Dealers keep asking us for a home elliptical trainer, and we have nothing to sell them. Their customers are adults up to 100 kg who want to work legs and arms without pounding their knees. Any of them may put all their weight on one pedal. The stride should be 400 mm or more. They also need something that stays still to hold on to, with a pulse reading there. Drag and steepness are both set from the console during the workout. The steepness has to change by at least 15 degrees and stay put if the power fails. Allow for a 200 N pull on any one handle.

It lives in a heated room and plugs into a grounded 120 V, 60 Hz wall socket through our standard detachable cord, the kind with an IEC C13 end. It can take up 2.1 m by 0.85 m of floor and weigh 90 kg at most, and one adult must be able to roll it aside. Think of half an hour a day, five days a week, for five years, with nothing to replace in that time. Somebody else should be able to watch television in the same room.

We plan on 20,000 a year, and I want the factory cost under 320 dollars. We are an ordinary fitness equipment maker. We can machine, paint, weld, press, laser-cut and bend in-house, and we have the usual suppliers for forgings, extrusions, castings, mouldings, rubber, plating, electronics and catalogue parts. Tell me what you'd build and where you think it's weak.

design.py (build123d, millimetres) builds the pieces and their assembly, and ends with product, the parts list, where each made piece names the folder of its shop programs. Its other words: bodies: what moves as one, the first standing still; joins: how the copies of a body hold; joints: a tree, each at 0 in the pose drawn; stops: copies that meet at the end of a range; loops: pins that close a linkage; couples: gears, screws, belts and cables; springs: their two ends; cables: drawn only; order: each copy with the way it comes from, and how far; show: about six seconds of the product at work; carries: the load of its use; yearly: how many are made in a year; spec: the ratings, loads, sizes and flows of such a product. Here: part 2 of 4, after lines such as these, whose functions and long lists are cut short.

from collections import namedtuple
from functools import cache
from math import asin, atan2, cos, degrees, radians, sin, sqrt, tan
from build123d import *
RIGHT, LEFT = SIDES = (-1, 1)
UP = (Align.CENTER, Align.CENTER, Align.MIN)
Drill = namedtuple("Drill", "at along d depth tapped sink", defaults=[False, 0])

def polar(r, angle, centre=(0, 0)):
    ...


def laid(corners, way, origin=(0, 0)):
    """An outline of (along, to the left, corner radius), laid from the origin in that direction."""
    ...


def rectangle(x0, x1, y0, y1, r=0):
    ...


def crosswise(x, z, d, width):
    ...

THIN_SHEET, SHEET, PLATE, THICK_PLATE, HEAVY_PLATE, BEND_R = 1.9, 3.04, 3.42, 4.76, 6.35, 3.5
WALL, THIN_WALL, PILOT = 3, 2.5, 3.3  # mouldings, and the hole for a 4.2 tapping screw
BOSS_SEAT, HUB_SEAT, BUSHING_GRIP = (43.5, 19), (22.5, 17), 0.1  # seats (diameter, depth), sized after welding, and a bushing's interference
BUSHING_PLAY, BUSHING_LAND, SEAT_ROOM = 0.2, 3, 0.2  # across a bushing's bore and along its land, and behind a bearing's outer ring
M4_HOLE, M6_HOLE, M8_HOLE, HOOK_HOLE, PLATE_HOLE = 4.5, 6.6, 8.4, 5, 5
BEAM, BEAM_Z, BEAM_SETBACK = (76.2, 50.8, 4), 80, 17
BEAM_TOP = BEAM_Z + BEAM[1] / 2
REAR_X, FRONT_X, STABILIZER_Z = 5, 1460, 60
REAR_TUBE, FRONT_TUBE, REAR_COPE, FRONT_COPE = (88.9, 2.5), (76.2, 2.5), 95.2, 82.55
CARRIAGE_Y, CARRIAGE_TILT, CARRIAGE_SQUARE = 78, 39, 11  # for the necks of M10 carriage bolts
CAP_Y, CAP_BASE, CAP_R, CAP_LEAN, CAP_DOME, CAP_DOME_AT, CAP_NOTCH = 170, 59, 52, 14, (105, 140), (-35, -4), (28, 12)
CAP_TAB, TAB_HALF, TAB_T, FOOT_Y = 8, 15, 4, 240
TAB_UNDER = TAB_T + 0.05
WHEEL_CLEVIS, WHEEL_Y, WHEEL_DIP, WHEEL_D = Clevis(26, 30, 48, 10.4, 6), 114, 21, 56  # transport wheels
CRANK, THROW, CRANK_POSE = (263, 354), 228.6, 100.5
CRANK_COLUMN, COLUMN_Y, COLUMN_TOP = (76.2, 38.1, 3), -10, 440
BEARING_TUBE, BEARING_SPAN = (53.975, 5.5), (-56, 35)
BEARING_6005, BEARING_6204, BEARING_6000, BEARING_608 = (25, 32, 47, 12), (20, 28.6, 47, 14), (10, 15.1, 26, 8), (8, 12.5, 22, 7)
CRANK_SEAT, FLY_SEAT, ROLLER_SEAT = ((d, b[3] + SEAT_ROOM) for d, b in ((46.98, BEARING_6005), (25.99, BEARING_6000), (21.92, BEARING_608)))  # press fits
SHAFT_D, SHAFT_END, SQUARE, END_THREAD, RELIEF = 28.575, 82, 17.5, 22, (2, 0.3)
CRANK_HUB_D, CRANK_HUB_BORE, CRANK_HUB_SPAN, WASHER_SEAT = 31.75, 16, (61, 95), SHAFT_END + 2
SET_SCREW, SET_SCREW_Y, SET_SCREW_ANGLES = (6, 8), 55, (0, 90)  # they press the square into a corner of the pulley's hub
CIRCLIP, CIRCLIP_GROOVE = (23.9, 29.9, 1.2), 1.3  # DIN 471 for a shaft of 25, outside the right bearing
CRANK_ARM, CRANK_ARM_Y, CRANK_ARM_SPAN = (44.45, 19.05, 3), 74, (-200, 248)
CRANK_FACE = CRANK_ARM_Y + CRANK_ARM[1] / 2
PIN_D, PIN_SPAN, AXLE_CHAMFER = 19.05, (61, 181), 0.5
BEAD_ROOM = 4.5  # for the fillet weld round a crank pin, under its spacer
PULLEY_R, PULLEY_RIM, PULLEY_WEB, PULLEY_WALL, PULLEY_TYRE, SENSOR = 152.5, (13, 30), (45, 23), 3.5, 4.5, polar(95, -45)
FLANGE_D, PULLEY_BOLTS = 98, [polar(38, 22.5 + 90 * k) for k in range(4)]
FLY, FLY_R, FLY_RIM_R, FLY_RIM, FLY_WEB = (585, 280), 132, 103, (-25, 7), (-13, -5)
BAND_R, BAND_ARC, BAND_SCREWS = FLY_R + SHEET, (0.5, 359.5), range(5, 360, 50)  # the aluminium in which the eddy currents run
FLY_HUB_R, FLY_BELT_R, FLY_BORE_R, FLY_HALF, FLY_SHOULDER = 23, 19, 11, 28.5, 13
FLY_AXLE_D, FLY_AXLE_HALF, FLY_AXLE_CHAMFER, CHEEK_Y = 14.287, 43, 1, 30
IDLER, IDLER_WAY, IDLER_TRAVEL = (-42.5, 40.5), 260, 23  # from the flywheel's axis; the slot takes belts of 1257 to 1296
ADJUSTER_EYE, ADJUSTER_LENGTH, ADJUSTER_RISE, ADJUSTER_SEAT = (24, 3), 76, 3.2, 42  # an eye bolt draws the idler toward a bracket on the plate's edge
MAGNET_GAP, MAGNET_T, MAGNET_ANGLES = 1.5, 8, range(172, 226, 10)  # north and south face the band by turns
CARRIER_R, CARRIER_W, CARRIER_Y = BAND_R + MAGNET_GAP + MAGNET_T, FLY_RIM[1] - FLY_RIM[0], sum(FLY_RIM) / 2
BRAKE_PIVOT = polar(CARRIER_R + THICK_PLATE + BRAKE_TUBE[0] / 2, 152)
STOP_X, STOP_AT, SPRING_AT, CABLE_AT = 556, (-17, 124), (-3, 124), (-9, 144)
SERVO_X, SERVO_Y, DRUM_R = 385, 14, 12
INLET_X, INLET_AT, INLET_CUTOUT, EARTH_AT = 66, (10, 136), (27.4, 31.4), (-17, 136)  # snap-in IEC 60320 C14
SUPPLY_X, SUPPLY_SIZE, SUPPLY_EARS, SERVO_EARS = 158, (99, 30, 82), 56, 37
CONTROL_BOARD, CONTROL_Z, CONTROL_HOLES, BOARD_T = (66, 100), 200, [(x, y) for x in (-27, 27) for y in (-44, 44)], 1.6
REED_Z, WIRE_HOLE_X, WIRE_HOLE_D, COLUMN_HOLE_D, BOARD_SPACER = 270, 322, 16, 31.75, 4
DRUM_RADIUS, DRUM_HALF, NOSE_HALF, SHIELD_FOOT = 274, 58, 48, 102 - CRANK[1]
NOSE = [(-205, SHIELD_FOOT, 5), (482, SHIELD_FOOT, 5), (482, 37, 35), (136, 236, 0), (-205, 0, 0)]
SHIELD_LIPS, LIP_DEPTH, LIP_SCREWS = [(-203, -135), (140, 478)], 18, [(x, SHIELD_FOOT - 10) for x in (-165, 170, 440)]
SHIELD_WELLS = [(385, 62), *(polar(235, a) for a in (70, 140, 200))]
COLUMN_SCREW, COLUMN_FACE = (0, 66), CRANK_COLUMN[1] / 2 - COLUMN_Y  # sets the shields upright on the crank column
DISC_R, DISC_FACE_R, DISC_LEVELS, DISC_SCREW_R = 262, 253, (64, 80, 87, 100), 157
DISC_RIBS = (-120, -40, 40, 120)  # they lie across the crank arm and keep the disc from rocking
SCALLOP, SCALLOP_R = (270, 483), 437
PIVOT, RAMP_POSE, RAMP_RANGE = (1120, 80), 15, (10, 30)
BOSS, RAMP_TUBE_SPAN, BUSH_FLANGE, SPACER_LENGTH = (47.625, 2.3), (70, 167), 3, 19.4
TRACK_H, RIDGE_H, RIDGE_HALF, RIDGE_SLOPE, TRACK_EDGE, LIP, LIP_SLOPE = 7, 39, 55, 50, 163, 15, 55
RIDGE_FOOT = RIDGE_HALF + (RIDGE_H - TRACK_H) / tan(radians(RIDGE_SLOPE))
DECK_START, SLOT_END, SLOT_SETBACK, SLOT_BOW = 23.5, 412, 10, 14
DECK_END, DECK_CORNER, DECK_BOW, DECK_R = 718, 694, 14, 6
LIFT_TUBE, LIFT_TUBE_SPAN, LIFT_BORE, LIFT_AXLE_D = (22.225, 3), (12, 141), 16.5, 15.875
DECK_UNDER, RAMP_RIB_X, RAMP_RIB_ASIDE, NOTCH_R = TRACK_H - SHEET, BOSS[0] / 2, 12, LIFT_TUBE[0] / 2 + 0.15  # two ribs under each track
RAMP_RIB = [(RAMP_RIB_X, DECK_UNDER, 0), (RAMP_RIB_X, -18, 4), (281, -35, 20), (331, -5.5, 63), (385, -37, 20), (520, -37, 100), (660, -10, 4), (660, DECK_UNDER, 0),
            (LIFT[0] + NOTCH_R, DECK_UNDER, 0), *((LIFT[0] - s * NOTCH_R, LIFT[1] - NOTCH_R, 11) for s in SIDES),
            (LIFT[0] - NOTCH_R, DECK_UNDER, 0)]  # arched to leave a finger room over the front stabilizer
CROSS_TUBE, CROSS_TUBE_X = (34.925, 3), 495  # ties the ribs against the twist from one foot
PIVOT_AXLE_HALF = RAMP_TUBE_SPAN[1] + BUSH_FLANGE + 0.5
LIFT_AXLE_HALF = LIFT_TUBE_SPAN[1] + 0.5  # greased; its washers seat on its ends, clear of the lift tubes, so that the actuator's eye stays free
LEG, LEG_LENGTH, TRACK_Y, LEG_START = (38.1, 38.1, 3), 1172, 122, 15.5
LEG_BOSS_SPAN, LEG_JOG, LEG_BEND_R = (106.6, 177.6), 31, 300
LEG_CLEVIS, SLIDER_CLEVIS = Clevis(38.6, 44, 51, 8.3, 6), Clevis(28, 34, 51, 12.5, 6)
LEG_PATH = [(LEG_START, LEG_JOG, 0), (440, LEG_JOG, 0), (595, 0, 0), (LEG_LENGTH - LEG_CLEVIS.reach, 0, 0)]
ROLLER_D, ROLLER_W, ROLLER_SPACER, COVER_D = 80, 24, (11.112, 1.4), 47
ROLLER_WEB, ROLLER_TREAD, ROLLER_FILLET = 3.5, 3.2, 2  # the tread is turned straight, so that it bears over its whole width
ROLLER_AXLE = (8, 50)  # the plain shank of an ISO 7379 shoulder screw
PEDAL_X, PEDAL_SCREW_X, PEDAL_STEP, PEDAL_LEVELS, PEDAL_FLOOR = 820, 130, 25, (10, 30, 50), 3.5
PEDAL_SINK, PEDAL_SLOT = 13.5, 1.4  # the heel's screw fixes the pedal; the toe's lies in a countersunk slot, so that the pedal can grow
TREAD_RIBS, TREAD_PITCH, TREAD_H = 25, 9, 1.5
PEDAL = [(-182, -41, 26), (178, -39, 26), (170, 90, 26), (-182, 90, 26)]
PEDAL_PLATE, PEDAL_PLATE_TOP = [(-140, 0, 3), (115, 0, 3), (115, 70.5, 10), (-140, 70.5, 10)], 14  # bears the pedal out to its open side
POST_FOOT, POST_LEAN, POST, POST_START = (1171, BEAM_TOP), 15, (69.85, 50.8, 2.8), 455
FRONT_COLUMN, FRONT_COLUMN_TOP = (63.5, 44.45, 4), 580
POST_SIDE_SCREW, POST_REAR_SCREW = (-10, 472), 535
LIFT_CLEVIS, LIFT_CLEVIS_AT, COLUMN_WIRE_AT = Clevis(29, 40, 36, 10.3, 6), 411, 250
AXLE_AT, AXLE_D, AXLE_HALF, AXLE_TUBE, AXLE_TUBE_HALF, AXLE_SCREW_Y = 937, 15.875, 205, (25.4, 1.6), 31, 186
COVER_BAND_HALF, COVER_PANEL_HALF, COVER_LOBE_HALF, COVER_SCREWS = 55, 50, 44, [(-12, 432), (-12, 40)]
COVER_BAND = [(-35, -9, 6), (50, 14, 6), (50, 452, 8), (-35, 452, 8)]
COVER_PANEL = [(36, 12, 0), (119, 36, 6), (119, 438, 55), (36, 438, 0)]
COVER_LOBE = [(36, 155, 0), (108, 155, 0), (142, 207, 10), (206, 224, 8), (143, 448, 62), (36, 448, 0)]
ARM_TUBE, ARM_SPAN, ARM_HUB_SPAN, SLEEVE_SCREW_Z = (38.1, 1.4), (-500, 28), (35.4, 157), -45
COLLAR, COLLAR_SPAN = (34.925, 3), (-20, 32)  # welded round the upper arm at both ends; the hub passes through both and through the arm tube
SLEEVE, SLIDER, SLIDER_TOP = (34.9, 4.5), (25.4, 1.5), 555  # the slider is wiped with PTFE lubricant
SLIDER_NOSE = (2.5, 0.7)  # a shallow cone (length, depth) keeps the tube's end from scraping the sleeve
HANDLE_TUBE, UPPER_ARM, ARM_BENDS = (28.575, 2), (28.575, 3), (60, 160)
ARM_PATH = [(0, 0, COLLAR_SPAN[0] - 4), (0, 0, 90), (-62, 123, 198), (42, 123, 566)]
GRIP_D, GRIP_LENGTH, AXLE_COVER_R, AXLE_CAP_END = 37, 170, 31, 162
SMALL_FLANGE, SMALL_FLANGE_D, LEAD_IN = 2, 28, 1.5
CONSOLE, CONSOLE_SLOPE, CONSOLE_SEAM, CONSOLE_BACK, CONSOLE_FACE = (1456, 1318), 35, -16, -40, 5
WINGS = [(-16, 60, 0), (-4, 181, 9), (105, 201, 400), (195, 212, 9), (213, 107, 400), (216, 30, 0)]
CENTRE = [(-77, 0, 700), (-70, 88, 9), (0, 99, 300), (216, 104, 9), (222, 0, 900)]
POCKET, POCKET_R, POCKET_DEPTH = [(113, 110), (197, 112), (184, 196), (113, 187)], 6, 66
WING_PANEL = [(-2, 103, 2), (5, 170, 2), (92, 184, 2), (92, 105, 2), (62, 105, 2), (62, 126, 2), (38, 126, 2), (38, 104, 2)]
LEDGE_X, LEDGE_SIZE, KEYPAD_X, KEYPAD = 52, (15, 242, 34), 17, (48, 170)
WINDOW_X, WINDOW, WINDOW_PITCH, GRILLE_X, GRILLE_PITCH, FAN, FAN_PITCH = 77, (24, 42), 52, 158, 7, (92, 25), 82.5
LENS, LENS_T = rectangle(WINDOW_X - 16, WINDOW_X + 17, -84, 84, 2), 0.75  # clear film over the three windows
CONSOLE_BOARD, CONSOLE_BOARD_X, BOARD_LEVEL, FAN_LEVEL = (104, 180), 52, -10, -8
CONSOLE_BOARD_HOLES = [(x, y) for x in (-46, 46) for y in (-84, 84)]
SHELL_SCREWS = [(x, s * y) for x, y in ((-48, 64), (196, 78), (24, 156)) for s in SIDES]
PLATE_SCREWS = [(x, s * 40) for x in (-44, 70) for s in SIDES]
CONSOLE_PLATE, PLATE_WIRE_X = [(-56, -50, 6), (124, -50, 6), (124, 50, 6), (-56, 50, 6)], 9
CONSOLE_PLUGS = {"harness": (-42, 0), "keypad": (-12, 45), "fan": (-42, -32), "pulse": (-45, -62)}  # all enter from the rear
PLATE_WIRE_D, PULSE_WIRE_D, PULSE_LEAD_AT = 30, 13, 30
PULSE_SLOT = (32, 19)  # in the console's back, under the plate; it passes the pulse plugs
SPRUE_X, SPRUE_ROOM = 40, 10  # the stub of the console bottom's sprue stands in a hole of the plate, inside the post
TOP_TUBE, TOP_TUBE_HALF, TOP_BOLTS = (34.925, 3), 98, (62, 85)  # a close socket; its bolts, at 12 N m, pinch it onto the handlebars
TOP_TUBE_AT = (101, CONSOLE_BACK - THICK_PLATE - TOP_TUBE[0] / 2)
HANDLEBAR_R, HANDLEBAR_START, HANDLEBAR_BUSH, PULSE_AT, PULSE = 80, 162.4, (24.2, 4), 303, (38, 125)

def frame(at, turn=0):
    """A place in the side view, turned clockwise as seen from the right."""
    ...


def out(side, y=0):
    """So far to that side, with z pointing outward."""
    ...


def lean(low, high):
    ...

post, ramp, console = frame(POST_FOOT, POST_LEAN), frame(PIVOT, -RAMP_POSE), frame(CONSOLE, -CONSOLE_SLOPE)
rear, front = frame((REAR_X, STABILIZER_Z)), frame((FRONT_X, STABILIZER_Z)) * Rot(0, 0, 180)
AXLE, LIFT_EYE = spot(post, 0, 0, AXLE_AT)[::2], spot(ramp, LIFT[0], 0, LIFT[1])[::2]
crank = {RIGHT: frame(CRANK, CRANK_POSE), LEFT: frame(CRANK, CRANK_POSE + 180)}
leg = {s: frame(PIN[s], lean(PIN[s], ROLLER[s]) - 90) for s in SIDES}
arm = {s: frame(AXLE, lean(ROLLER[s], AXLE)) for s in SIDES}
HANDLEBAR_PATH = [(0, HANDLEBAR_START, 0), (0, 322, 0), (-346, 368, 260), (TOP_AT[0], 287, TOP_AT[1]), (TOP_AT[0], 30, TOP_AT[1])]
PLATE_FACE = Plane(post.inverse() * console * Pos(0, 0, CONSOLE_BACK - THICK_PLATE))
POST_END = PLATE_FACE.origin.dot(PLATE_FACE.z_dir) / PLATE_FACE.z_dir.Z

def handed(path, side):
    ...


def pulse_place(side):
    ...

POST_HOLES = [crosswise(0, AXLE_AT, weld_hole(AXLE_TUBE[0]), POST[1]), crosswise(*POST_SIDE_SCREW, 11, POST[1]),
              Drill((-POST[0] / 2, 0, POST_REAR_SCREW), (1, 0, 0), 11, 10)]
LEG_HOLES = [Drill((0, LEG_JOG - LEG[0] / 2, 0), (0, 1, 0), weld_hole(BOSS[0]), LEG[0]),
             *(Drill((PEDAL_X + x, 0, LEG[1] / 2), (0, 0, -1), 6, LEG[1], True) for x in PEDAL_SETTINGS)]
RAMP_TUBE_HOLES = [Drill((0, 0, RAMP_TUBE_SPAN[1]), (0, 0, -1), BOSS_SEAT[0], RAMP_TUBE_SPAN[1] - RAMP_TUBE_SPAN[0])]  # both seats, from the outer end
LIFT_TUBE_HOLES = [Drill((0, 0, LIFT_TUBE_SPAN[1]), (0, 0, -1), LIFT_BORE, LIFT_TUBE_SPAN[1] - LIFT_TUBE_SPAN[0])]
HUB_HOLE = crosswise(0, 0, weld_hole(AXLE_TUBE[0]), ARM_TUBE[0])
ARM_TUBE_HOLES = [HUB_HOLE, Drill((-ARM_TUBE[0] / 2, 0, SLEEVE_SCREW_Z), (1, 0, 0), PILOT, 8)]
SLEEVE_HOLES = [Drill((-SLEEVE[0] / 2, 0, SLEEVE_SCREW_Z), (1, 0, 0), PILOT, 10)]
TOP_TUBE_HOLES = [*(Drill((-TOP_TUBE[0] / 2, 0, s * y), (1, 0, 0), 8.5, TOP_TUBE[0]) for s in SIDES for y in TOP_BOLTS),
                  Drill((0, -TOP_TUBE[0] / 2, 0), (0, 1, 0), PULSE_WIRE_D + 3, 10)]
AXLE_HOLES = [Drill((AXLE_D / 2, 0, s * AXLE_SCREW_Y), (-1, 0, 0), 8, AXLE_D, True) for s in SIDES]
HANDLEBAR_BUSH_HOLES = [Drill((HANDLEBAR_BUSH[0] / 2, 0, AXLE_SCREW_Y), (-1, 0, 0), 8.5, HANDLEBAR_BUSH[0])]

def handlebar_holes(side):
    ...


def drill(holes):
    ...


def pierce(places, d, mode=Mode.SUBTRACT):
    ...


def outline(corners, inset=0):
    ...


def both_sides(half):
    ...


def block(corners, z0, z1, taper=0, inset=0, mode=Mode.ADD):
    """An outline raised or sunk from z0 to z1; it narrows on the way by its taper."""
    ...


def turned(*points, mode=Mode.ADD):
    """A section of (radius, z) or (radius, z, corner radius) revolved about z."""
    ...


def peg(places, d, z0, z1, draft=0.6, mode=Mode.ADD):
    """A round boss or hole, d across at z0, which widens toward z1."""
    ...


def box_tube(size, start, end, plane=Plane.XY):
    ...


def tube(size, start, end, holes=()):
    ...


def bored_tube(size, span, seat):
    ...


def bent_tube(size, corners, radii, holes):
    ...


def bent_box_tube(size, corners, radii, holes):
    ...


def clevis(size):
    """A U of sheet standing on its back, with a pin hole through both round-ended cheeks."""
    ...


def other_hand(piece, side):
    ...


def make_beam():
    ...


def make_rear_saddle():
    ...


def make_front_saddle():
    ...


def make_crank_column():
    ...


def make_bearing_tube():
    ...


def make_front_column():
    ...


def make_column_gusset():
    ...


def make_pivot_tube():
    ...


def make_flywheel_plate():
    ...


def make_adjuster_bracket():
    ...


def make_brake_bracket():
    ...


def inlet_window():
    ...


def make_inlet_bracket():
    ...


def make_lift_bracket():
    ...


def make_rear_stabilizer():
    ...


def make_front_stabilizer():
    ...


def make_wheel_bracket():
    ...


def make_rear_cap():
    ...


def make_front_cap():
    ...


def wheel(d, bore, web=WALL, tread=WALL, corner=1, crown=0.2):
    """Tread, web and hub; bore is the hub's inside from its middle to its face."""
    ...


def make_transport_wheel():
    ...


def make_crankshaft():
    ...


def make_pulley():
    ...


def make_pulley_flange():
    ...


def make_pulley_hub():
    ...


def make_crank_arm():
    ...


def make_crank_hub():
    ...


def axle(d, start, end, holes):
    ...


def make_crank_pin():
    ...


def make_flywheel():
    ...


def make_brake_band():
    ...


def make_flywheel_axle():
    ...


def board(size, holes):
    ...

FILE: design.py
def make_control_board():
    return board(CONTROL_BOARD, CONTROL_HOLES)

# Covers. A body with an inset is the room inside the shell.

@cache
def shield_body(inset, side):
    with BuildPart() as body:
        Cone(DRUM_RADIUS - inset, DRUM_RADIUS - inset - 2, DRUM_HALF - inset, align=UP)
        block(NOSE, 0, NOSE_HALF - inset, 2, inset)
        peg(SHIELD_WELLS, 10 + 2 * inset, (WALL + 0.1 if side == RIGHT else 12) - inset, DRUM_HALF, mode=Mode.SUBTRACT)
        if side == RIGHT:
            peg([COLUMN_SCREW], 10 + 2 * inset, COLUMN_FACE + WALL - inset, DRUM_HALF, mode=Mode.SUBTRACT)
    return body.part


SHIELD_OPENINGS = [(rectangle(-290, 495, -290, BEAM_TOP + 2.5 - CRANK[1]), 0, BEAM[0] / 2), (rectangle(-215, -195, -260, 166 - CRANK[1]), 0, 33)]  # beam, inlet


def shield(side):
    with BuildPart() as piece:
        add(shield_body(0, side))
        add(shield_body(WALL, side), mode=Mode.SUBTRACT)
        for x0, x1 in SHIELD_LIPS:
            block(rectangle(x0, x1, SHIELD_FOOT - LIP_DEPTH, SHIELD_FOOT + WALL, 2), BEAM[0] / 2, BEAM[0] / 2 + WALL)
        for opening in SHIELD_OPENINGS:
            block(*opening, 1, mode=Mode.SUBTRACT)
        if side == LEFT:
            peg(SHIELD_WELLS, 8.5, 0, 10)
            pierce(SHIELD_WELLS, PILOT)
        else:
            pierce([*SHIELD_WELLS, COLUMN_SCREW], M4_HOLE)
        pierce(LIP_SCREWS, 5.5)
        pierce([(0, 0)], 70)
    return other_hand(piece.part, side)


def make_right_shield():
    return shield(RIGHT)


def make_left_shield():
    return shield(LEFT)


@cache
def disc_body(inset):
    edge, shoulder, face, crown = DISC_LEVELS
    with BuildPart() as body:
        with BuildSketch(Plane.XZ):
            with BuildLine():
                rim = Polyline((0, crown - inset), (0, edge), (DISC_R - inset, edge), (DISC_R - inset - 1, shoulder - inset / 2), (DISC_FACE_R - inset / 2, face - inset))
                TangentArc((0, crown - inset), rim @ 1, tangent=(1, 0))
            make_face()
        revolve(axis=Axis.Z)
        peg([(SCALLOP[0], s * SCALLOP[1]) for s in SIDES], 2 * SCALLOP_R + inset, face - inset + 0.3, crown, 46, Mode.SUBTRACT)
        block([(192, -29, 28), (250, -29, 10), (250, 29, 10), (192, 29, 28)], face - 2 * WALL, crown - 2 - inset, 8, inset)  # pad round the crank pin
        peg([(s * DISC_SCREW_R, 0) for s in SIDES], 11 + 2 * inset, CRANK_FACE + WALL - inset, crown, 1, Mode.SUBTRACT)
    return body.part


def make_crank_disc():
    with BuildPart() as ribs:
        for x in DISC_RIBS:
            block(rectangle(x - 1, x + 1, -210, 210), DISC_LEVELS[3], CRANK_FACE, 0.6)
        add(disc_body(WALL / 2), mode=Mode.INTERSECT)
    with BuildPart() as piece:
        add(disc_body(0))
        add(disc_body(WALL), mode=Mode.SUBTRACT)
        add(ribs)
        pierce([(s * DISC_SCREW_R, 0) for s in SIDES], 6)
        peg([(THROW, 0)], 41, DISC_LEVELS[1] + 4, DISC_LEVELS[3], mode=Mode.SUBTRACT)
    return piece.part


@cache
def incline_body(inset):
    with BuildPart() as body:
        for corners, half in ((COVER_BAND, COVER_BAND_HALF), (COVER_PANEL, COVER_PANEL_HALF), (COVER_LOBE, COVER_LOBE_HALF)):
            block(corners, 0, half - inset, 2, inset)
        peg(COVER_SCREWS, 10 + 2 * inset, FRONT_COLUMN[1] / 2 + THIN_WALL - inset, COVER_BAND_HALF, mode=Mode.SUBTRACT)
    return body.part


INCLINE_OPENINGS = [(rectangle(-45, FRONT_COLUMN[0] / 2 + 1, -30, 470), 0, FRONT_COLUMN[1] / 2), (rectangle(105, 182, 165, 228), 0, 19),
                    (laid(rectangle(-50, 135, -20, 9), POST_LEAN), 0, 33)]  # column, actuator, and the gussets and welds at the foot


def incline_cover(side):
    with BuildPart() as piece:
        add(incline_body(0))
        add(incline_body(THIN_WALL), mode=Mode.SUBTRACT)
        for opening in INCLINE_OPENINGS:
            block(*opening, 1, mode=Mode.SUBTRACT)
        pierce(COVER_SCREWS, 5.2)
    return other_hand(piece.part, side)


def make_right_incline_cover():
    return incline_cover(RIGHT)


def make_left_incline_cover():
    return incline_cover(LEFT)

# Ramp

def deck_section(slotted):
    """One half, from the ridge or the slot's edge to the lip; the sheet lies under the line of its top face."""
    top = [(0, RIDGE_H), (RIDGE_HALF, RIDGE_H), (RIDGE_FOOT, TRACK_H), (TRACK_EDGE, TRACK_H), polar(LIP, LIP_SLOPE, (TRACK_EDGE, TRACK_H))]
    ways, radii = [0, 0, -RIDGE_SLOPE, 0, LIP_SLOPE, LIP_SLOPE], [0, DECK_R + SHEET, DECK_R, DECK_R, 0]
    if slotted:
        top, ways, radii = [polar(SLOT_SETBACK, -RIDGE_SLOPE, top[1]), *top[2:]], [-RIDGE_SLOPE, *ways[2:]], [0, *radii[2:]]
    under = [(*polar(SHEET / cos(radians(b - a) / 2), (a + b) / 2 - 90, p), r and r + (SHEET if b > a else -SHEET)) for p, a, b, r in zip(top, ways, ways[1:], radii)]
    return Plane.YZ * outline([(*p, r) for p, r in zip(top, radii)] + under[::-1])


DECK_NOSE = [(DECK_CORNER, TRACK_EDGE - 5, 0), (DECK_END, RIDGE_FOOT + 5, 0), (DECK_END, RIDGE_HALF - 5, 0), (DECK_END + DECK_BOW, 0, 150)]
SLOT_NOSE = [(SLOT_END, RIDGE_HALF - 5, 0), (SLOT_END + SLOT_BOW, 0, 120)]

def make_ramp_deck():
    with BuildPart() as piece:
        extrude(Pos(DECK_START, 0, 0) * deck_section(True), SLOT_END - DECK_START, dir=(1, 0, 0))
        extrude(Pos(SLOT_END, 0, 0) * deck_section(False), DECK_END + DECK_BOW - SLOT_END, dir=(1, 0, 0))
        mirror(about=Plane.XZ)
        block(both_sides([(0, 200, 0), (DECK_CORNER, 200, 0), *DECK_NOSE]), 0, RIDGE_H + 1, mode=Mode.INTERSECT)
        block(both_sides([(SLOT_END - 1, RIDGE_HALF - 5, 0), *SLOT_NOSE]), 0, RIDGE_H + 1, mode=Mode.SUBTRACT)
    return piece.part


def make_ramp_rib():
    with BuildPart() as piece:
        block(RAMP_RIB, 0, HEAVY_PLATE)
    return piece.part


def make_cross_tube():
    half = TRACK_Y - RAMP_RIB_ASIDE - HEAVY_PLATE / 2
    return tube(CROSS_TUBE, -half, half)


def make_ramp_tube():
    return tube(BOSS, *RAMP_TUBE_SPAN, RAMP_TUBE_HOLES)


def make_lift_tube():
    return tube(LIFT_TUBE, *LIFT_TUBE_SPAN, LIFT_TUBE_HOLES)


def ramp_axle(d, half):
    return axle(d, -half, half, [Drill((0, 0, s * half), (0, 0, -s), 6, END_THREAD) for s in SIDES])


def make_pivot_axle():
    return ramp_axle(PIN_D, PIVOT_AXLE_HALF)


def make_lift_axle():
    return ramp_axle(LIFT_AXLE_D, LIFT_AXLE_HALF)


def cored_ring(outer, bore, length, lip):
    """Two sleeves that reach down from a closed end at z = 0; the bore's line runs upward."""
    r, end = bore[0]
    turned(*bore, *lip, (outer, -length), (outer - 2.6, -length), (outer - 2.9, -WALL, 1), (r + 2.9, -WALL, 1), (r + 2.6, end))


def running_bore(d, low, high):
    """A straight land in the middle, where the mould's pins meet, and half a degree of draft toward both mouths."""
    r, middle = (d + BUSHING_PLAY) / 2, (low + high) / 2
    return [(r + 0.1, low), *((r, middle + s * BUSHING_LAND / 2) for s in SIDES), (r + 0.1, high)]


def make_large_bushing():
    seat, length = (BOSS_SEAT[0] + BUSHING_GRIP) / 2, BUSH_FLANGE + BOSS_SEAT[1] - 1
    with BuildPart() as piece:
        cored_ring(seat - 0.4, running_bore(PIN_D, -length, 0), length, [(BOSS[0] / 2, 0), (BOSS[0] / 2, -BUSH_FLANGE), (seat, -BUSH_FLANGE), (seat, LEAD_IN - length)])
        for angle in range(0, 360, 60):
            extrude(Pos(0, 0, 1 - WALL) * Rot(0, 0, angle) * outline(rectangle(PIN_D / 2 + 1.5, seat - 1.5, -1.1, 1.1)), WALL - length, taper=0.6)
    return piece.part


def make_spacer():
    bore = (PIN_D + BUSHING_PLAY) / 2
    with BuildPart() as piece:
        cored_ring(19.8, [(bore + 0.15, BEAD_ROOM - SPACER_LENGTH), (bore, 0)], SPACER_LENGTH, [(20, 0)])
    return piece.part


def round_cover(hole):
    r = COVER_D / 2
    with BuildPart() as piece:
        turned((hole / 2, 0), (13.5, 0), (13.9, 4.5), (r - 2.8, 3.8), (r - 2.4, 0), (r, 0), (r - 0.5, 6.2, 2), (11.5, 7, 1), (11, THIN_WALL), (hole / 2, THIN_WALL))
    return piece.part


def make_pivot_cover():
    return round_cover(6.4)


# Pedal legs

def make_pedal_leg():
    return bent_box_tube(LEG, LEG_PATH, [LEG_BEND_R] * 2, LEG_HOLES)


def make_leg_boss():
    return bored_tube(BOSS, LEG_BOSS_SPAN, BOSS_SEAT)


def make_leg_fork():
    return clevis(LEG_CLEVIS)


def make_pedal_plate():
    with BuildPart() as piece:
        block(PEDAL_PLATE, 0, THICK_PLATE)
    return piece.part


PEDAL_CHANNEL = (rectangle(-190, 190, -20.5, 20.5), PEDAL_LEVELS[0], LEG[1] / 2, 3)


def pedal(side):
    skirt, floor, rim = PEDAL_LEVELS
    screws = [(s * PEDAL_SCREW_X, 0) for s in SIDES]
    with BuildPart() as ribs:
        for x in (k * PEDAL_SCREW_X / 4 for k in range(-5, 5)):
            block(rectangle(x - 1.1, x + 1.1, -50, 110), floor - 2, PEDAL_PLATE_TOP, 0.6)
        for y in (0, 45):
            block(rectangle(-190, 190, y - 1.1, y + 1.1), floor - 2, PEDAL_PLATE_TOP, 0.6)
        block(PEDAL, skirt, rim, 2, 1.5, Mode.INTERSECT)
    with BuildPart() as tread:  # its ribs run on down the open side
        for x in ((k - TREAD_RIBS // 2) * TREAD_PITCH for k in range(TREAD_RIBS)):
            block(rectangle(x - 2.2, x + 2.2, -50, 110), skirt, floor + TREAD_H, 0.6)
        block([(x, y + 1, r) for x, y, r in PEDAL], skirt, rim, 2, mode=Mode.INTERSECT)
    with BuildPart() as piece:
        block(PEDAL, skirt, rim, 2)
        block(PEDAL, rim, floor, 2, 4, Mode.SUBTRACT)
        extrude(Plane.XZ.offset(-45) * outline([(-113, floor, 0), (113, floor, 0), (140, rim, 0), (-140, rim, 0)]), -70, mode=Mode.SUBTRACT)  # open side
        add(tread)
        block(PEDAL, skirt, floor - PEDAL_FLOOR, 2, WALL, Mode.SUBTRACT)
        block(rectangle(PEDAL_PLATE[0][0] - PEDAL_STEP - 2, PEDAL_PLATE[1][0] + PEDAL_STEP + 2, 60, 100), skirt, PEDAL_PLATE_TOP, mode=Mode.SUBTRACT)  # the skirt rests on the plate
        add(ribs)
        peg(screws, 13, LEG[1] / 2, floor - 1)
        block(*PEDAL_CHANNEL, mode=Mode.SUBTRACT)
        with Locations((*screws[0], floor)):
            CounterSinkHole(M6_HOLE / 2, PEDAL_SINK / 2, counter_sink_angle=90)
        for width, depth, taper in ((PEDAL_SINK, (PEDAL_SINK - M6_HOLE) / 2, 45), (M6_HOLE, floor, 0)):
            with BuildSketch(Plane.XY.offset(floor)), Locations(screws[1]):
                SlotCenterToCenter(PEDAL_SLOT, width)
            extrude(amount=-depth, taper=taper, mode=Mode.SUBTRACT)
    return other_hand(piece.part, -side)


def make_right_pedal():
    return pedal(RIGHT)


def make_left_pedal():
    return pedal(LEFT)


def make_roller():
    seat, land = ROLLER_SEAT[0] / 2, ROLLER_W / 2 - ROLLER_SEAT[1]
    return wheel(ROLLER_D, [(seat - 1, 0), (seat - 0.9, land), (seat, land), (seat, ROLLER_W / 2)], ROLLER_WEB, ROLLER_TREAD, ROLLER_FILLET, crown=0)


def make_roller_spacer():
    return tube(ROLLER_SPACER, BEARING_608[3] - ROLLER_W / 2, ROLLER_W / 2 - BEARING_608[3])


def make_fork_bushing():
    nose, fork, end = ROLLER_W / 2, SLIDER_CLEVIS.gap / 2, LEG_CLEVIS.gap / 2
    with BuildPart() as piece:
        turned((4.1, nose), (6, nose), (6, nose + 0.5), (9, nose + 0.5), (9, fork - 0.4), (6.05, fork - 0.4), (6, end), (4.1, end))
    return piece.part


def make_fork_cover():
    return round_cover(8.4)


# Arms

def make_sliding_leg():
    r, (length, depth) = SLIDER[0] / 2, SLIDER_NOSE
    with BuildPart() as piece:
        add(tube(SLIDER, SLIDER_CLEVIS.reach, SLIDER_TOP))
        turned((r, SLIDER_TOP - length), (r, SLIDER_TOP), (r - depth, SLIDER_TOP), mode=Mode.SUBTRACT)
    return piece.part


def make_sliding_fork():
    return clevis(SLIDER_CLEVIS)


def make_sleeve():
    return tube(SLEEVE, ARM_SPAN[0], SLEEVE_SCREW_Z + 14, SLEEVE_HOLES)


def make_arm_tube():
    return tube(ARM_TUBE, *ARM_SPAN, ARM_TUBE_HOLES)


def make_arm_hub():
    return bored_tube(AXLE_TUBE, ARM_HUB_SPAN, HUB_SEAT)


def make_arm_collar():
    return tube(COLLAR, *COLLAR_SPAN, [HUB_HOLE])


def make_right_upper_arm():
    return bent_tube(UPPER_ARM, handed(ARM_PATH, RIGHT), ARM_BENDS, [HUB_HOLE])


def make_left_upper_arm():
    return bent_tube(UPPER_ARM, ARM_PATH, ARM_BENDS, [HUB_HOLE])


def make_grip():
    r, bore = GRIP_D / 2, HANDLE_TUBE[0] / 2
    with BuildPart() as piece:
        turned((bore, -GRIP_LENGTH), (r - 1, -GRIP_LENGTH), (r, 4 - GRIP_LENGTH), (r, -5, 3), (r + 4, -2, 1), (r + 4, 3, 2), (0, 6), (0, 0), (bore, 0))
    return piece.part


def make_arm_bushing():
    seat, length = (HUB_SEAT[0] + BUSHING_GRIP) / 2, HUB_SEAT[1] - 1
    with BuildPart() as piece:
        turned(*running_bore(AXLE_D, -length, SMALL_FLANGE), (SMALL_FLANGE_D / 2, SMALL_FLANGE), (SMALL_FLANGE_D / 2, 0), (seat, 0), (seat, LEAD_IN - length), (seat - 0.4, -length))
    return piece.part


def make_arm_axle():
    return axle(AXLE_D, -AXLE_HALF, AXLE_HALF, AXLE_HOLES)


def axle_body(length, end_r, inset):
    r = AXLE_COVER_R - inset
    with BuildPart() as body:
        turned((0, 0), (r, 0), (r - length / 55, length - inset, end_r - inset), (0, length - inset))
    return body.part


ARM_NOTCH = crosswise(0, -0.4, ARM_TUBE[0] + 1.2, 70)
AXLE_COVER, AXLE_CAP = (TRACK_Y - ARM_HUB_SPAN[0] - 0.2, 4), (AXLE_CAP_END - TRACK_Y, 15)


def axle_shell(size, bore):
    """A cup, open at z = 0, where it is notched for the arm."""
    with BuildPart() as piece:
        add(axle_body(*size, 0))
        add(axle_body(*size, THIN_WALL), mode=Mode.SUBTRACT)
        pierce([(0, 0)], bore)
        drill([ARM_NOTCH])
    return piece.part


def make_axle_cover():
    return axle_shell(AXLE_COVER, AXLE_TUBE[0] + 0.5)


def make_axle_cap():
    return axle_shell(AXLE_CAP, AXLE_D + 0.5)


# Post and handlebars

def make_post():
    with BuildPart() as piece:
        box_tube(POST, POST_START, POST_END + POST[0])
        split(bisect_by=PLATE_FACE, keep=Keep.BOTTOM)
        drill(POST_HOLES)
    return piece.part


def make_axle_tube():
    return bored_tube(AXLE_TUBE, (-AXLE_TUBE_HALF, AXLE_TUBE_HALF), HUB_SEAT)


def make_console_plate():
    with BuildPart() as piece:
        block(CONSOLE_PLATE, 0, THICK_PLATE)
        pierce(PLATE_SCREWS, PLATE_HOLE)
        pierce([(PLATE_WIRE_X, 0)], PLATE_WIRE_D)
        pierce([(TOP_TUBE_AT[0], 0)], PULSE_WIRE_D)
        pierce([(SPRUE_X, 0)], SPRUE_ROOM)
    return piece.part


def make_top_tube():
    return tube(TOP_TUBE, -TOP_TUBE_HALF, TOP_TUBE_HALF, TOP_TUBE_HOLES)


def make_right_handlebar():
    return bent_tube(HANDLE_TUBE, handed(HANDLEBAR_PATH, RIGHT), [HANDLEBAR_R] * 3, handlebar_holes(RIGHT))


def make_left_handlebar():
    return bent_tube(HANDLE_TUBE, HANDLEBAR_PATH, [HANDLEBAR_R] * 3, handlebar_holes(LEFT))


def make_handlebar_bushing():
    return tube(HANDLEBAR_BUSH, HANDLEBAR_START, AXLE_HALF, HANDLEBAR_BUSH_HOLES)


# Console

def pockets(inset, mode=Mode.ADD):
    with BuildPart() as wells:
        block([(x, y, 0) for x, y in POCKET], 0, -POCKET_DEPTH - inset, 12, -inset)
        fillet(wells.edges().filter_by(Plane.XY, reverse=True), POCKET_R + inset)
        mirror(about=Plane.XZ)
    add(wells, mode=mode)


@cache
def console_top_body(inset):
    with BuildPart() as body:
        block(both_sides(WINGS), CONSOLE_SEAM, -inset, 12, inset)
        block(both_sides(CENTRE), CONSOLE_SEAM, CONSOLE_FACE - inset, 10, inset)
        w, length, h = LEDGE_SIZE
        block(rectangle(LEDGE_X - w / 2, LEDGE_X + w / 2, -length / 2, length / 2, 6), -4, h - inset, 4, inset)
    return body.part


FAN_SCREWS = [(GRILLE_X + a * FAN_PITCH / 2, b * FAN_PITCH / 2) for a in SIDES for b in SIDES]
BOARD_SCREWS = [(CONSOLE_BOARD_X + x, y) for x, y in CONSOLE_BOARD_HOLES]

def make_console_top():
    under = CONSOLE_FACE - THIN_WALL
    with BuildPart() as chin:  # its ribs run over the edge at both sides
        with BuildSketch(Plane.XY.offset(CONSOLE_FACE + 1.5)), Locations((700, 0)):
            for r in range(750, 718, -5):
                Circle(r)
                Circle(r - 2.5, mode=Mode.SUBTRACT)
        extrude(amount=-10)
        block(both_sides(CENTRE), CONSOLE_SEAM, CONSOLE_FACE + 2, 6, 0.9, Mode.INTERSECT)
    with BuildPart() as piece:
        add(console_top_body(0))
        add(chin)
        add(console_top_body(THIN_WALL), mode=Mode.SUBTRACT)
        pockets(THIN_WALL)
        pockets(0, Mode.SUBTRACT)
        with BuildSketch(Plane.XY.offset(under)):
            for x in range(-6 * GRILLE_PITCH, 7 * GRILLE_PITCH, GRILLE_PITCH):
                with Locations((GRILLE_X + x, 0)):
                    Rectangle(3, 2 * sqrt((FAN[0] / 2) ** 2 - x ** 2))
        extrude(amount=THIN_WALL, mode=Mode.SUBTRACT)
        with Locations((GRILLE_X, 0, CONSOLE_FACE)), GridLocations(GRILLE_PITCH, 0, 15, 1):
            Box(3.6, 220, 2.2, mode=Mode.SUBTRACT)
        block(LENS, CONSOLE_FACE - LENS_T, CONSOLE_FACE, inset=-0.3, mode=Mode.SUBTRACT)
        with Locations((WINDOW_X, 0, under)), GridLocations(0, WINDOW_PITCH, 1, 3):
            Box(*WINDOW, THIN_WALL, align=UP, mode=Mode.SUBTRACT)
        with Locations((KEYPAD_X, 0, CONSOLE_FACE - 0.6)):
            Box(KEYPAD[0] + 1, KEYPAD[1] + 1, 1, align=UP, mode=Mode.SUBTRACT)
            with Locations((0, CONSOLE_PLUGS["keypad"][1])):
                Box(3, 24, 2 * THIN_WALL, mode=Mode.SUBTRACT)  # for the keypad's tail
        for s in SIDES:
            block([(x, s * y, r) for x, y, r in WING_PANEL], -1, 0, mode=Mode.SUBTRACT)
            block(rectangle(103, 105, s * 104, s * 196), -1, 0, mode=Mode.SUBTRACT)
        for places, level, roof, pilot in ((SHELL_SCREWS[:4], CONSOLE_SEAM, under, 2.6), (SHELL_SCREWS[4:], CONSOLE_SEAM, -THIN_WALL, 2.6),
                                           (BOARD_SCREWS, BOARD_LEVEL, under, 2.2), (FAN_SCREWS, FAN_LEVEL, under, 2.6)):
            peg(places, pilot + 4, level, roof + 0.5)
            peg(places, pilot - 0.1, roof, level, mode=Mode.SUBTRACT)
    return piece.part


def make_display_lens():
    with BuildPart() as piece:
        block(LENS, 0, LENS_T)
    return piece.part


@cache
def console_bottom_body(inset):
    with BuildPart() as body:
        for half in (WINGS, CENTRE):
            block(both_sides(half), CONSOLE_SEAM, CONSOLE_BACK + inset, 10, inset)
        peg(SHELL_SCREWS, 9 + 2 * inset, CONSOLE_SEAM - THIN_WALL + inset, CONSOLE_BACK, mode=Mode.SUBTRACT)
    return body.part

def make_console_bottom():
    with BuildPart() as piece:
        add(console_bottom_body(0))
        add(console_bottom_body(THIN_WALL), mode=Mode.SUBTRACT)
        pockets(THIN_WALL + 0.5, Mode.SUBTRACT)
        peg(PLATE_SCREWS, 8, CONSOLE_BACK + 14, CONSOLE_BACK + 1)
        peg(PLATE_SCREWS, PILOT - 0.2, CONSOLE_BACK + 14, CONSOLE_BACK, mode=Mode.SUBTRACT)
        pierce(SHELL_SCREWS, 3.9)
        pierce([(PLATE_WIRE_X, 0)], PLATE_WIRE_D - 6)  # keeps the harness off the steel plate's edge
        with BuildSketch(Plane.XY.offset(CONSOLE_BACK)), Locations((TOP_TUBE_AT[0] - PULSE_SLOT[0] / 2, 0)):
            SlotCenterToCenter(*PULSE_SLOT)
        extrude(amount=THIN_WALL, mode=Mode.SUBTRACT)
        with Locations((GRILLE_X + 7, 0, CONSOLE_BACK)), GridLocations(GRILLE_PITCH, 46, 10, 2):  # the fan's air inlet
            Box(4, 40, THIN_WALL, align=UP, mode=Mode.SUBTRACT)
    return piece.part


def make_console_board():
    return board(CONSOLE_BOARD, CONSOLE_BOARD_HOLES)


# Bought parts. Their threads, recesses, serrations, pilot collars and insides are left plain

@cache
def screw(d, length, head, height, hexagon=False):
    with BuildPart() as piece:
        turned((0, -length), (d / 2, -length), (d / 2, 0), (0, 0))
        if hexagon:
            add(nut(0, head, height))
        else:
            turned((0, 0), (head / 2, 0), (head / 2, height / 4), (head / 4, height), (0, height))
    return piece.part


def button(d, length):
    return screw(d, length, 1.75 * d, 0.55 * d)


def pan(d, length):
    return screw(d, length, 1.9 * d, 0.76 * d)


def tapping(d, length):
    return screw(d, length, 1.9 * d, 0.83 * d)


@cache
def nut(d, flats, height):
    with BuildPart() as piece:
        with BuildSketch():
            RegularPolygon(flats / 2, 6, major_radius=False)
            if d:
                Circle(d / 2, mode=Mode.SUBTRACT)
        extrude(amount=height)
    return piece.part


@cache
def ring(bore, d, height):
    return tube((d, (d - bore) / 2), 0, height)


def inner(bearing):
    return ring(bearing[0], bearing[1], bearing[3])


def outer(bearing):
    return ring(bearing[1] + 0.1, bearing[2], bearing[3])


@cache
def countersunk(d, length):
    with BuildPart() as piece:
        turned((0, 0), (1.12 * d, 0), (d / 2, -0.62 * d), (d / 2, -length), (0, -length))
    return piece.part


def carriage_bolt(length):
    with BuildPart() as piece:
        add(screw(10, length, 24, 5))
        block(rectangle(-5, 5, -5, 5), 0, -6)
    return piece.part


def make_crank_circlip():  # its lugs are left off
    with BuildPart() as piece:
        add(ring(*CIRCLIP))
        block(rectangle(0, CIRCLIP[1], -2, 2), 0, CIRCLIP[2], mode=Mode.SUBTRACT)
    return piece.part


def make_roller_bolt():
    r, length = ROLLER_AXLE[0] / 2, ROLLER_AXLE[1]
    with BuildPart() as piece:
        turned((0, 5.5), (5.7, 5.5), (6.5, 4.7), (6.5, 0), (r, 0), (r, -length), (3, -length), (3, -length - 11), (0, -length - 11))
    return piece.part


def make_belt_adjuster():
    """Its shank runs up z from the middle of a flat eye, which lies to one side."""
    d, t = ADJUSTER_EYE
    with BuildPart() as piece:
        with BuildSketch(Plane.XZ.offset(ADJUSTER_RISE)):
            Circle(d / 2)
            Circle(M8_HOLE / 2, mode=Mode.SUBTRACT)
        extrude(amount=-t)
        turned(*rectangle(0, 3, d / 2 - 2, ADJUSTER_LENGTH))
    return piece.part


def make_levelling_foot():
    with BuildPart() as piece:
        turned((0, 0), (15, 0), (15, 5), (7, 10), (4, 10), (4, 36), (0, 36))
    return piece.part


def make_brake_magnet():
    with BuildPart() as piece:
        with BuildSketch(Plane.XZ.rotated((0, 0, -4.5))), Locations((CARRIER_R - MAGNET_T / 2, 0)):
            Rectangle(MAGNET_T, 28)
        revolve(axis=Axis.Z, revolution_arc=9)
    return piece.part


def eared_box(size, ears):
    with BuildPart() as piece:
        Box(*size, align=UP)
        Box(2 * ears + 12, 16, 2, align=UP)
        pierce([(-ears, 0), (ears, 0)], 4.5)
    return piece.part


def make_resistance_motor():
    with BuildPart() as piece:
        add(eared_box((58, 28, 50), SERVO_EARS))
        drill([Drill((0, -14, CABLE_AT[1] - DRUM_R - BEAM_TOP), (0, 1, 0), 6.1, 12)])
    return piece.part


def make_cable_drum():
    with BuildPart() as piece:
        turned((0, -5), (DRUM_R + 3, -5), (DRUM_R + 3, -3), (DRUM_R - 0.8, -3), (DRUM_R - 0.8, 3), (DRUM_R + 3, 3), (DRUM_R + 3, 5), (3, 5), (3, 20), (0, 20))
    return piece.part


def make_actuator():
    with BuildPart() as piece:
        with Locations(Rot(90, 0, 0)):
            Cylinder(14, LIFT_CLEVIS.gap - 0.6)
        turned((0, 0), (12, 0), (12, -30), (15, -30), (15, -215), (0, -215))
        block(rectangle(-58, 22, -28, 28, 12), -205, -165)
        with Locations((-38, 0, -165)):
            Cylinder(19, 75, align=UP)
        drill([crosswise(0, 0, 10.1, 40), Drill((0, 0, -215), (0, 0, 1), 20.1, 185)])
    return piece.part


def make_actuator_rod():
    with BuildPart() as piece:
        with Locations(Rot(90, 0, 0)):
            Cylinder(12.5, 2 * LIFT_TUBE_SPAN[0] - 0.6)
        Cylinder(10, 230, align=UP)
        drill([crosswise(0, 0, LIFT_AXLE_D + 0.15, 40)])
    return piece.part


def make_inlet():
    with BuildPart() as piece:
        block(inlet_window(), 0, 26, inset=0.05)
        block(inlet_window(), 0, -3, inset=-2)
        for s in SIDES:  # latches
            extrude(Pos(INLET_AT[0], INLET_AT[1] + s * INLET_CUTOUT[1] / 2) * (Plane.YZ * outline([(-s, THIN_SHEET + 0.05, 0), (0.5 * s, THIN_SHEET + 0.05, 0), (-s, 14, 0)])), 5, both=True)
        with Locations((*INLET_AT, 0)):
            Box(23.5, 17, 30, mode=Mode.SUBTRACT)
            with Locations((-7, -2, 8), (0, 2, 8), (7, -2, 8)):
                Box(2, 4, 16)
    return piece.part


def grommet(hole, wall):
    """A snap bushing: its flange lies on z = 0, and its barb under the wall."""
    r = hole / 2 - 0.05
    with BuildPart() as piece:
        turned((r - 1.2, 1.5), (r + 2, 1.5), (r + 2, 0), (r, 0), (r, -wall - 0.1), (r + 0.4, -wall - 0.1), (r - 0.4, -wall - 3), (r - 1.2, -wall - 3))
    return piece.part


def make_reed_switch():
    with BuildPart() as piece:
        block(rectangle(-7, 7, -7, 19), 0, 3)
        block(rectangle(-7, 7, 7, 19), 0, 12)
        pierce([(0, 0)], 3.4)
    return piece.part


def pulse_half(top):
    d, length = PULSE
    with BuildPart() as piece:
        with Locations(Rot(0, 90, 0)):
            Cylinder(d / 2, length)
        fillet(piece.edges().filter_by(GeomType.CIRCLE), 3)
        for s in SIDES:  # seams between the contact plate and its end rings
            revolve(outline(rectangle(s * (length / 2 - 8), s * (length / 2 - 7), d / 2 - 0.8, d)), Axis.X, mode=Mode.SUBTRACT)
        drill([Drill((-length, 0, 0), (1, 0, 0), HANDLE_TUBE[0], 2 * length)])
        split(bisect_by=Plane.XY.offset(0.15))
        if top:
            peg([(0, 0)], 8, 0.15, d / 2 - 2)
            drill([Drill((0, 0, 0), (0, 0, 1), 2.7, 14)])
        else:
            drill([Drill((0, 0, 0), (0, 0, 1), 3.9, d), Drill((0, 0, d / 2 - 2.5), (0, 0, 1), 7.5, 3)])
    return piece.part


def make_fan():
    with BuildPart() as piece:
        block(rectangle(-FAN[0] / 2, FAN[0] / 2, -FAN[0] / 2, FAN[0] / 2, 5), 0, -FAN[1])
        pierce([(0, 0)], FAN[0] - 4)
        pierce([(x - GRILLE_X, y) for x, y in FAN_SCREWS], 4.3)
        with Locations((0, 0, -FAN[1] / 2)):
            Cylinder(17, FAN[1] - 4)
            with PolarLocations(29, 7), Locations(Rot(35, 0, 0)):
                Box(32, 18, 1.5)
    return piece.part


def slab(w, h, t):
    with BuildPart() as piece:
        Box(w, h, t, align=UP)
    return piece.part


if __name__ == "__main__":
    flip, along_x, on_edge = Rot(180, 0, 0), Rot(0, 90, 0), Location(Plane.YZ)
    tilted = {end: place * Rot(0, CARRIAGE_TILT, 0) * out(RIGHT) for end, place in (("rear", rear), ("front", front))}
    tube_d = {"rear": REAR_TUBE[0], "front": FRONT_TUBE[0]}
    cap = {s: Pos(0, s * CAP_Y, 0) * Rot(0, 0, 90 - 90 * s) for s in SIDES}
    castor = {s: frame((FRONT_X, STABILIZER_Z), 90 + WHEEL_DIP) * Pos(0, s * WHEEL_Y, FRONT_TUBE[0] / 2) for s in SIDES}
    castor_pin = {s: castor[s] * Pos(0, 0, WHEEL_CLEVIS.reach) for s in SIDES}
    shaft, fly, idler = crank[RIGHT] * out(LEFT), frame(FLY), frame(FLY) * frame(IDLER, -IDLER_WAY)
    brake_pin, cheek_face = fly * frame(BRAKE_PIVOT), CHEEK_Y + PLATE
    adjuster = idler * Pos(0, cheek_face + ADJUSTER_RISE, 0) * along_x
    reed = Pos(CRANK[0] + CRANK_COLUMN[0] / 2, COLUMN_Y, REED_Z) * along_x
    tread = {s: leg[s] * Pos(PEDAL_X, s * TRACK_Y, 0) for s in SIDES}
    pedal_fixings = [tread[s] * Pos(k * PEDAL_SCREW_X, 0, 0) for s in SIDES for k in SIDES]
    fork_face = LEG_CLEVIS.gap / 2 + SHEET
    upper = {s: arm[s] * Pos(0, s * TRACK_Y, 0) for s in SIDES}
    grip = {s: upper[s] * Pos(handed(ARM_PATH, s)[3]) * Rot(0, lean(ARM_PATH[2][::2], ARM_PATH[3][::2]), 0) for s in SIDES}
    pulse = {s: frame(AXLE) * pulse_place(s) for s in SIDES}
    inside_column = [*(post * frame(POST_SIDE_SCREW) * out(s, FRONT_COLUMN[1] / 2 - FRONT_COLUMN[2]) * flip for s in SIDES),
                     post * Pos(FRONT_COLUMN[2] - FRONT_COLUMN[0] / 2, 0, POST_REAR_SCREW) * along_x]
    band, flange = fly * out(LEFT, CARRIER_Y), shaft * Pos(0, 0, PULLEY_WEB[0])
    lock6, lock8, lock10 = nut(6, 10, 7), nut(8, 13, 9.2), nut(10, 16, 11.4)

    def copies(piece, places):
        return [place * piece for place in places]

    def pair(piece, place, y=0):
        """A copy on each side, right first; place is one frame, or a frame for each side."""
        return [(place[s] if isinstance(place, dict) else place) * out(s, y) * piece for s in SIDES]

    def twice(piece, place, y=0):
        return [place[s] * out(k * s, y) * piece for s in SIDES for k in (1, -1)]

    def at_ends(piece, place, span, sunk=0):
        return [place[s] * out(s, y) * turn * Pos(0, 0, sunk) * piece for s in SIDES for y, turn in ((span[1], Rot(0, 0, 0)), (span[0], flip))]

    large_bushing, spacer, arm_bushing = make_large_bushing(), make_spacer(), make_arm_bushing()
    assembly = Compound(children=[
        Pos(0, 0, BEAM_Z) * make_beam(),  # Beam-1
        tilted["rear"] * make_rear_saddle(),  # Rear saddle-1
        tilted["front"] * make_front_saddle(),  # Front saddle-1
        Pos(CRANK[0], COLUMN_Y, 0) * make_crank_column(),  # Crank column-1
        frame(CRANK) * out(LEFT) * make_bearing_tube(),  # Bearing tube-1
        post * make_front_column(),  # Front column-1
        *copies(make_column_gusset(), [frame(POST_FOOT) * out(RIGHT, y) for y in (FRONT_COLUMN[1] / 2, -FRONT_COLUMN[1] / 2 - THICK_PLATE)]),  # Column gusset
        frame(PIVOT) * out(LEFT) * make_pivot_tube(),  # Pivot tube-1
        *copies(make_flywheel_plate(), [fly * out(RIGHT, y) for y in (CHEEK_Y, -cheek_face)]),  # Flywheel plate
        adjuster * Pos(0, 0, ADJUSTER_SEAT) * make_adjuster_bracket(),  # Adjuster bracket-1
        Pos(STOP_X, 0, 0) * on_edge * make_brake_bracket(),  # Brake bracket-1
        Pos(INLET_X, 0, 0) * on_edge * make_inlet_bracket(),  # Inlet bracket-1
        post * Pos(FRONT_COLUMN[0] / 2, 0, LIFT_CLEVIS_AT) * along_x * make_lift_bracket(),  # Lift bracket-1
        *copies(nut(10, 17, 8), inside_column),  # Post nut

        tilted["rear"] * make_rear_stabilizer(),  # Rear stabilizer-1
        tilted["front"] * make_front_stabilizer(),  # Front stabilizer-1
        *copies(carriage_bolt(105), [tilted["rear"] * Pos(-tube_d["rear"] / 2, 0, y) * Rot(0, -90, 0) for y in (CARRIAGE_Y, -CARRIAGE_Y)]),  # Rear carriage bolt
        *copies(carriage_bolt(95), [tilted["front"] * Pos(-tube_d["front"] / 2, 0, y) * Rot(0, -90, 0) for y in (CARRIAGE_Y, -CARRIAGE_Y)]),  # Front carriage bolt
        *copies(lock10, [tilted[end] * Pos(tube_d[end] / 2 + SHEET, 0, y) * along_x for end in tilted for y in (CARRIAGE_Y, -CARRIAGE_Y)]),  # Saddle nut
        *copies(make_rear_cap(), [Pos(REAR_X, 0, 0) * cap[s] for s in SIDES]),  # Rear cap
        *copies(make_front_cap(), [Pos(FRONT_X, 0, 0) * cap[s] for s in SIDES]),  # Front cap
        *copies(pan(4, 10), [Pos(x, s * (CAP_Y - CAP_TAB), STABILIZER_Z - tube_d[end] / 2 - TAB_UNDER) * flip for end, x in (("rear", REAR_X), ("front", FRONT_X)) for s in SIDES]),  # Cap screw
        *copies(nut(8, 14, 6.5), [rear * Pos(0, s * FOOT_Y, -sqrt((REAR_TUBE[0] / 2 - REAR_TUBE[1]) ** 2 - 7 ** 2)) * Rot(0, 0, 90) for s in SIDES]),  # Foot nut
        *copies(make_levelling_foot(), [Pos(REAR_X, s * FOOT_Y, 0) for s in SIDES]),  # Levelling foot
        *copies(make_wheel_bracket(), castor.values()),  # Wheel bracket
        *pair(make_transport_wheel(), castor_pin),  # Transport wheel
        *pair(button(10, 45), castor_pin, WHEEL_CLEVIS.gap / 2 + SHEET),  # Wheel bolt
        *copies(lock10, [castor_pin[s] * out(-s, WHEEL_CLEVIS.gap / 2 + SHEET) for s in SIDES]),  # Wheel nut

        shaft * make_crankshaft(),  # Crankshaft-1
        *copies(inner(BEARING_6005), [shaft * Pos(0, 0, y) for y in (BEARING_SPAN[0], BEARING_SPAN[1] - BEARING_6005[3])]),  # Crank bearing inner
        *copies(outer(BEARING_6005), [shaft * Pos(0, 0, y) for y in (BEARING_SPAN[0], BEARING_SPAN[1] - BEARING_6005[3])]),  # Crank bearing outer
        shaft * make_pulley(),  # Pulley-1
        flange * make_pulley_flange(),  # Pulley flange-1
        *copies(button(6, 20), [flange * Pos(*at, THICK_PLATE) for at in PULLEY_BOLTS]),  # Pulley bolt
        *copies(ring(6.4, 18, 1.6), [flange * Pos(*at, -PULLEY_WALL) * flip for at in PULLEY_BOLTS]),  # Pulley washer

        *copies(lock6, [flange * Pos(*at, -PULLEY_WALL - 1.6) * flip for at in PULLEY_BOLTS]),  # Pulley nut
        shaft * Pos(*SENSOR, PULLEY_RIM[0] + 1) * axle(10, 0, 5, []),  # Sensor magnet-1
        crank[RIGHT] * out(RIGHT, -BEARING_SPAN[0]) * make_crank_circlip(),  # Crank circlip-1
        *pair(make_crank_arm(), crank, CRANK_ARM_Y),  # Crank arm
        *pair(make_crank_hub(), crank),  # Crank hub
        shaft * make_pulley_hub(),  # Pulley hub-1
        *copies(axle(SET_SCREW[0], -SET_SCREW[1], 0, []), [shaft * Rot(0, 0, a) * Pos(SQUARE / 2 + SET_SCREW[1], 0, SET_SCREW_Y) * along_x for a in SET_SCREW_ANGLES]),  # Pulley set screw
        *copies(nut(5, 10, 4), [crank[s] * out(s, CRANK_FACE - CRANK_ARM[2]) * Pos(k * DISC_SCREW_R, 0) * flip for s in SIDES for k in SIDES]),  # Disc nut
        *pair(make_crank_pin(), {s: crank[s] * Pos(THROW, 0, 0) for s in SIDES}),  # Crank pin
        *pair(ring(8.4, 21, 4), crank, WASHER_SEAT),  # Crank washer
        *pair(button(8, 20), crank, WASHER_SEAT + 4),  # Crank screw
        fly * out(LEFT) * make_flywheel(),  # Flywheel-1
        band * make_brake_band(),  # Brake band-1
        *copies(countersunk(3, 8), [band * Rot(0, 0, a) * Pos(BAND_R - 0.09, 0, 0) * along_x for a in BAND_SCREWS]),  # Band screw
        fly * out(LEFT) * make_flywheel_axle(),  # Flywheel axle-1
        *pair(inner(BEARING_6000), fly, FLY_HALF - BEARING_6000[3]),  # Flywheel bearing inner
        *pair(outer(BEARING_6000), fly, FLY_HALF - BEARING_6000[3]),  # Flywheel bearing outer
        *pair(ring(10.2, 14, CHEEK_Y - FLY_HALF), fly, FLY_HALF),  # Flywheel washer
        *pair(nut(10, 16, 8.4), fly, cheek_face),  # Flywheel nut
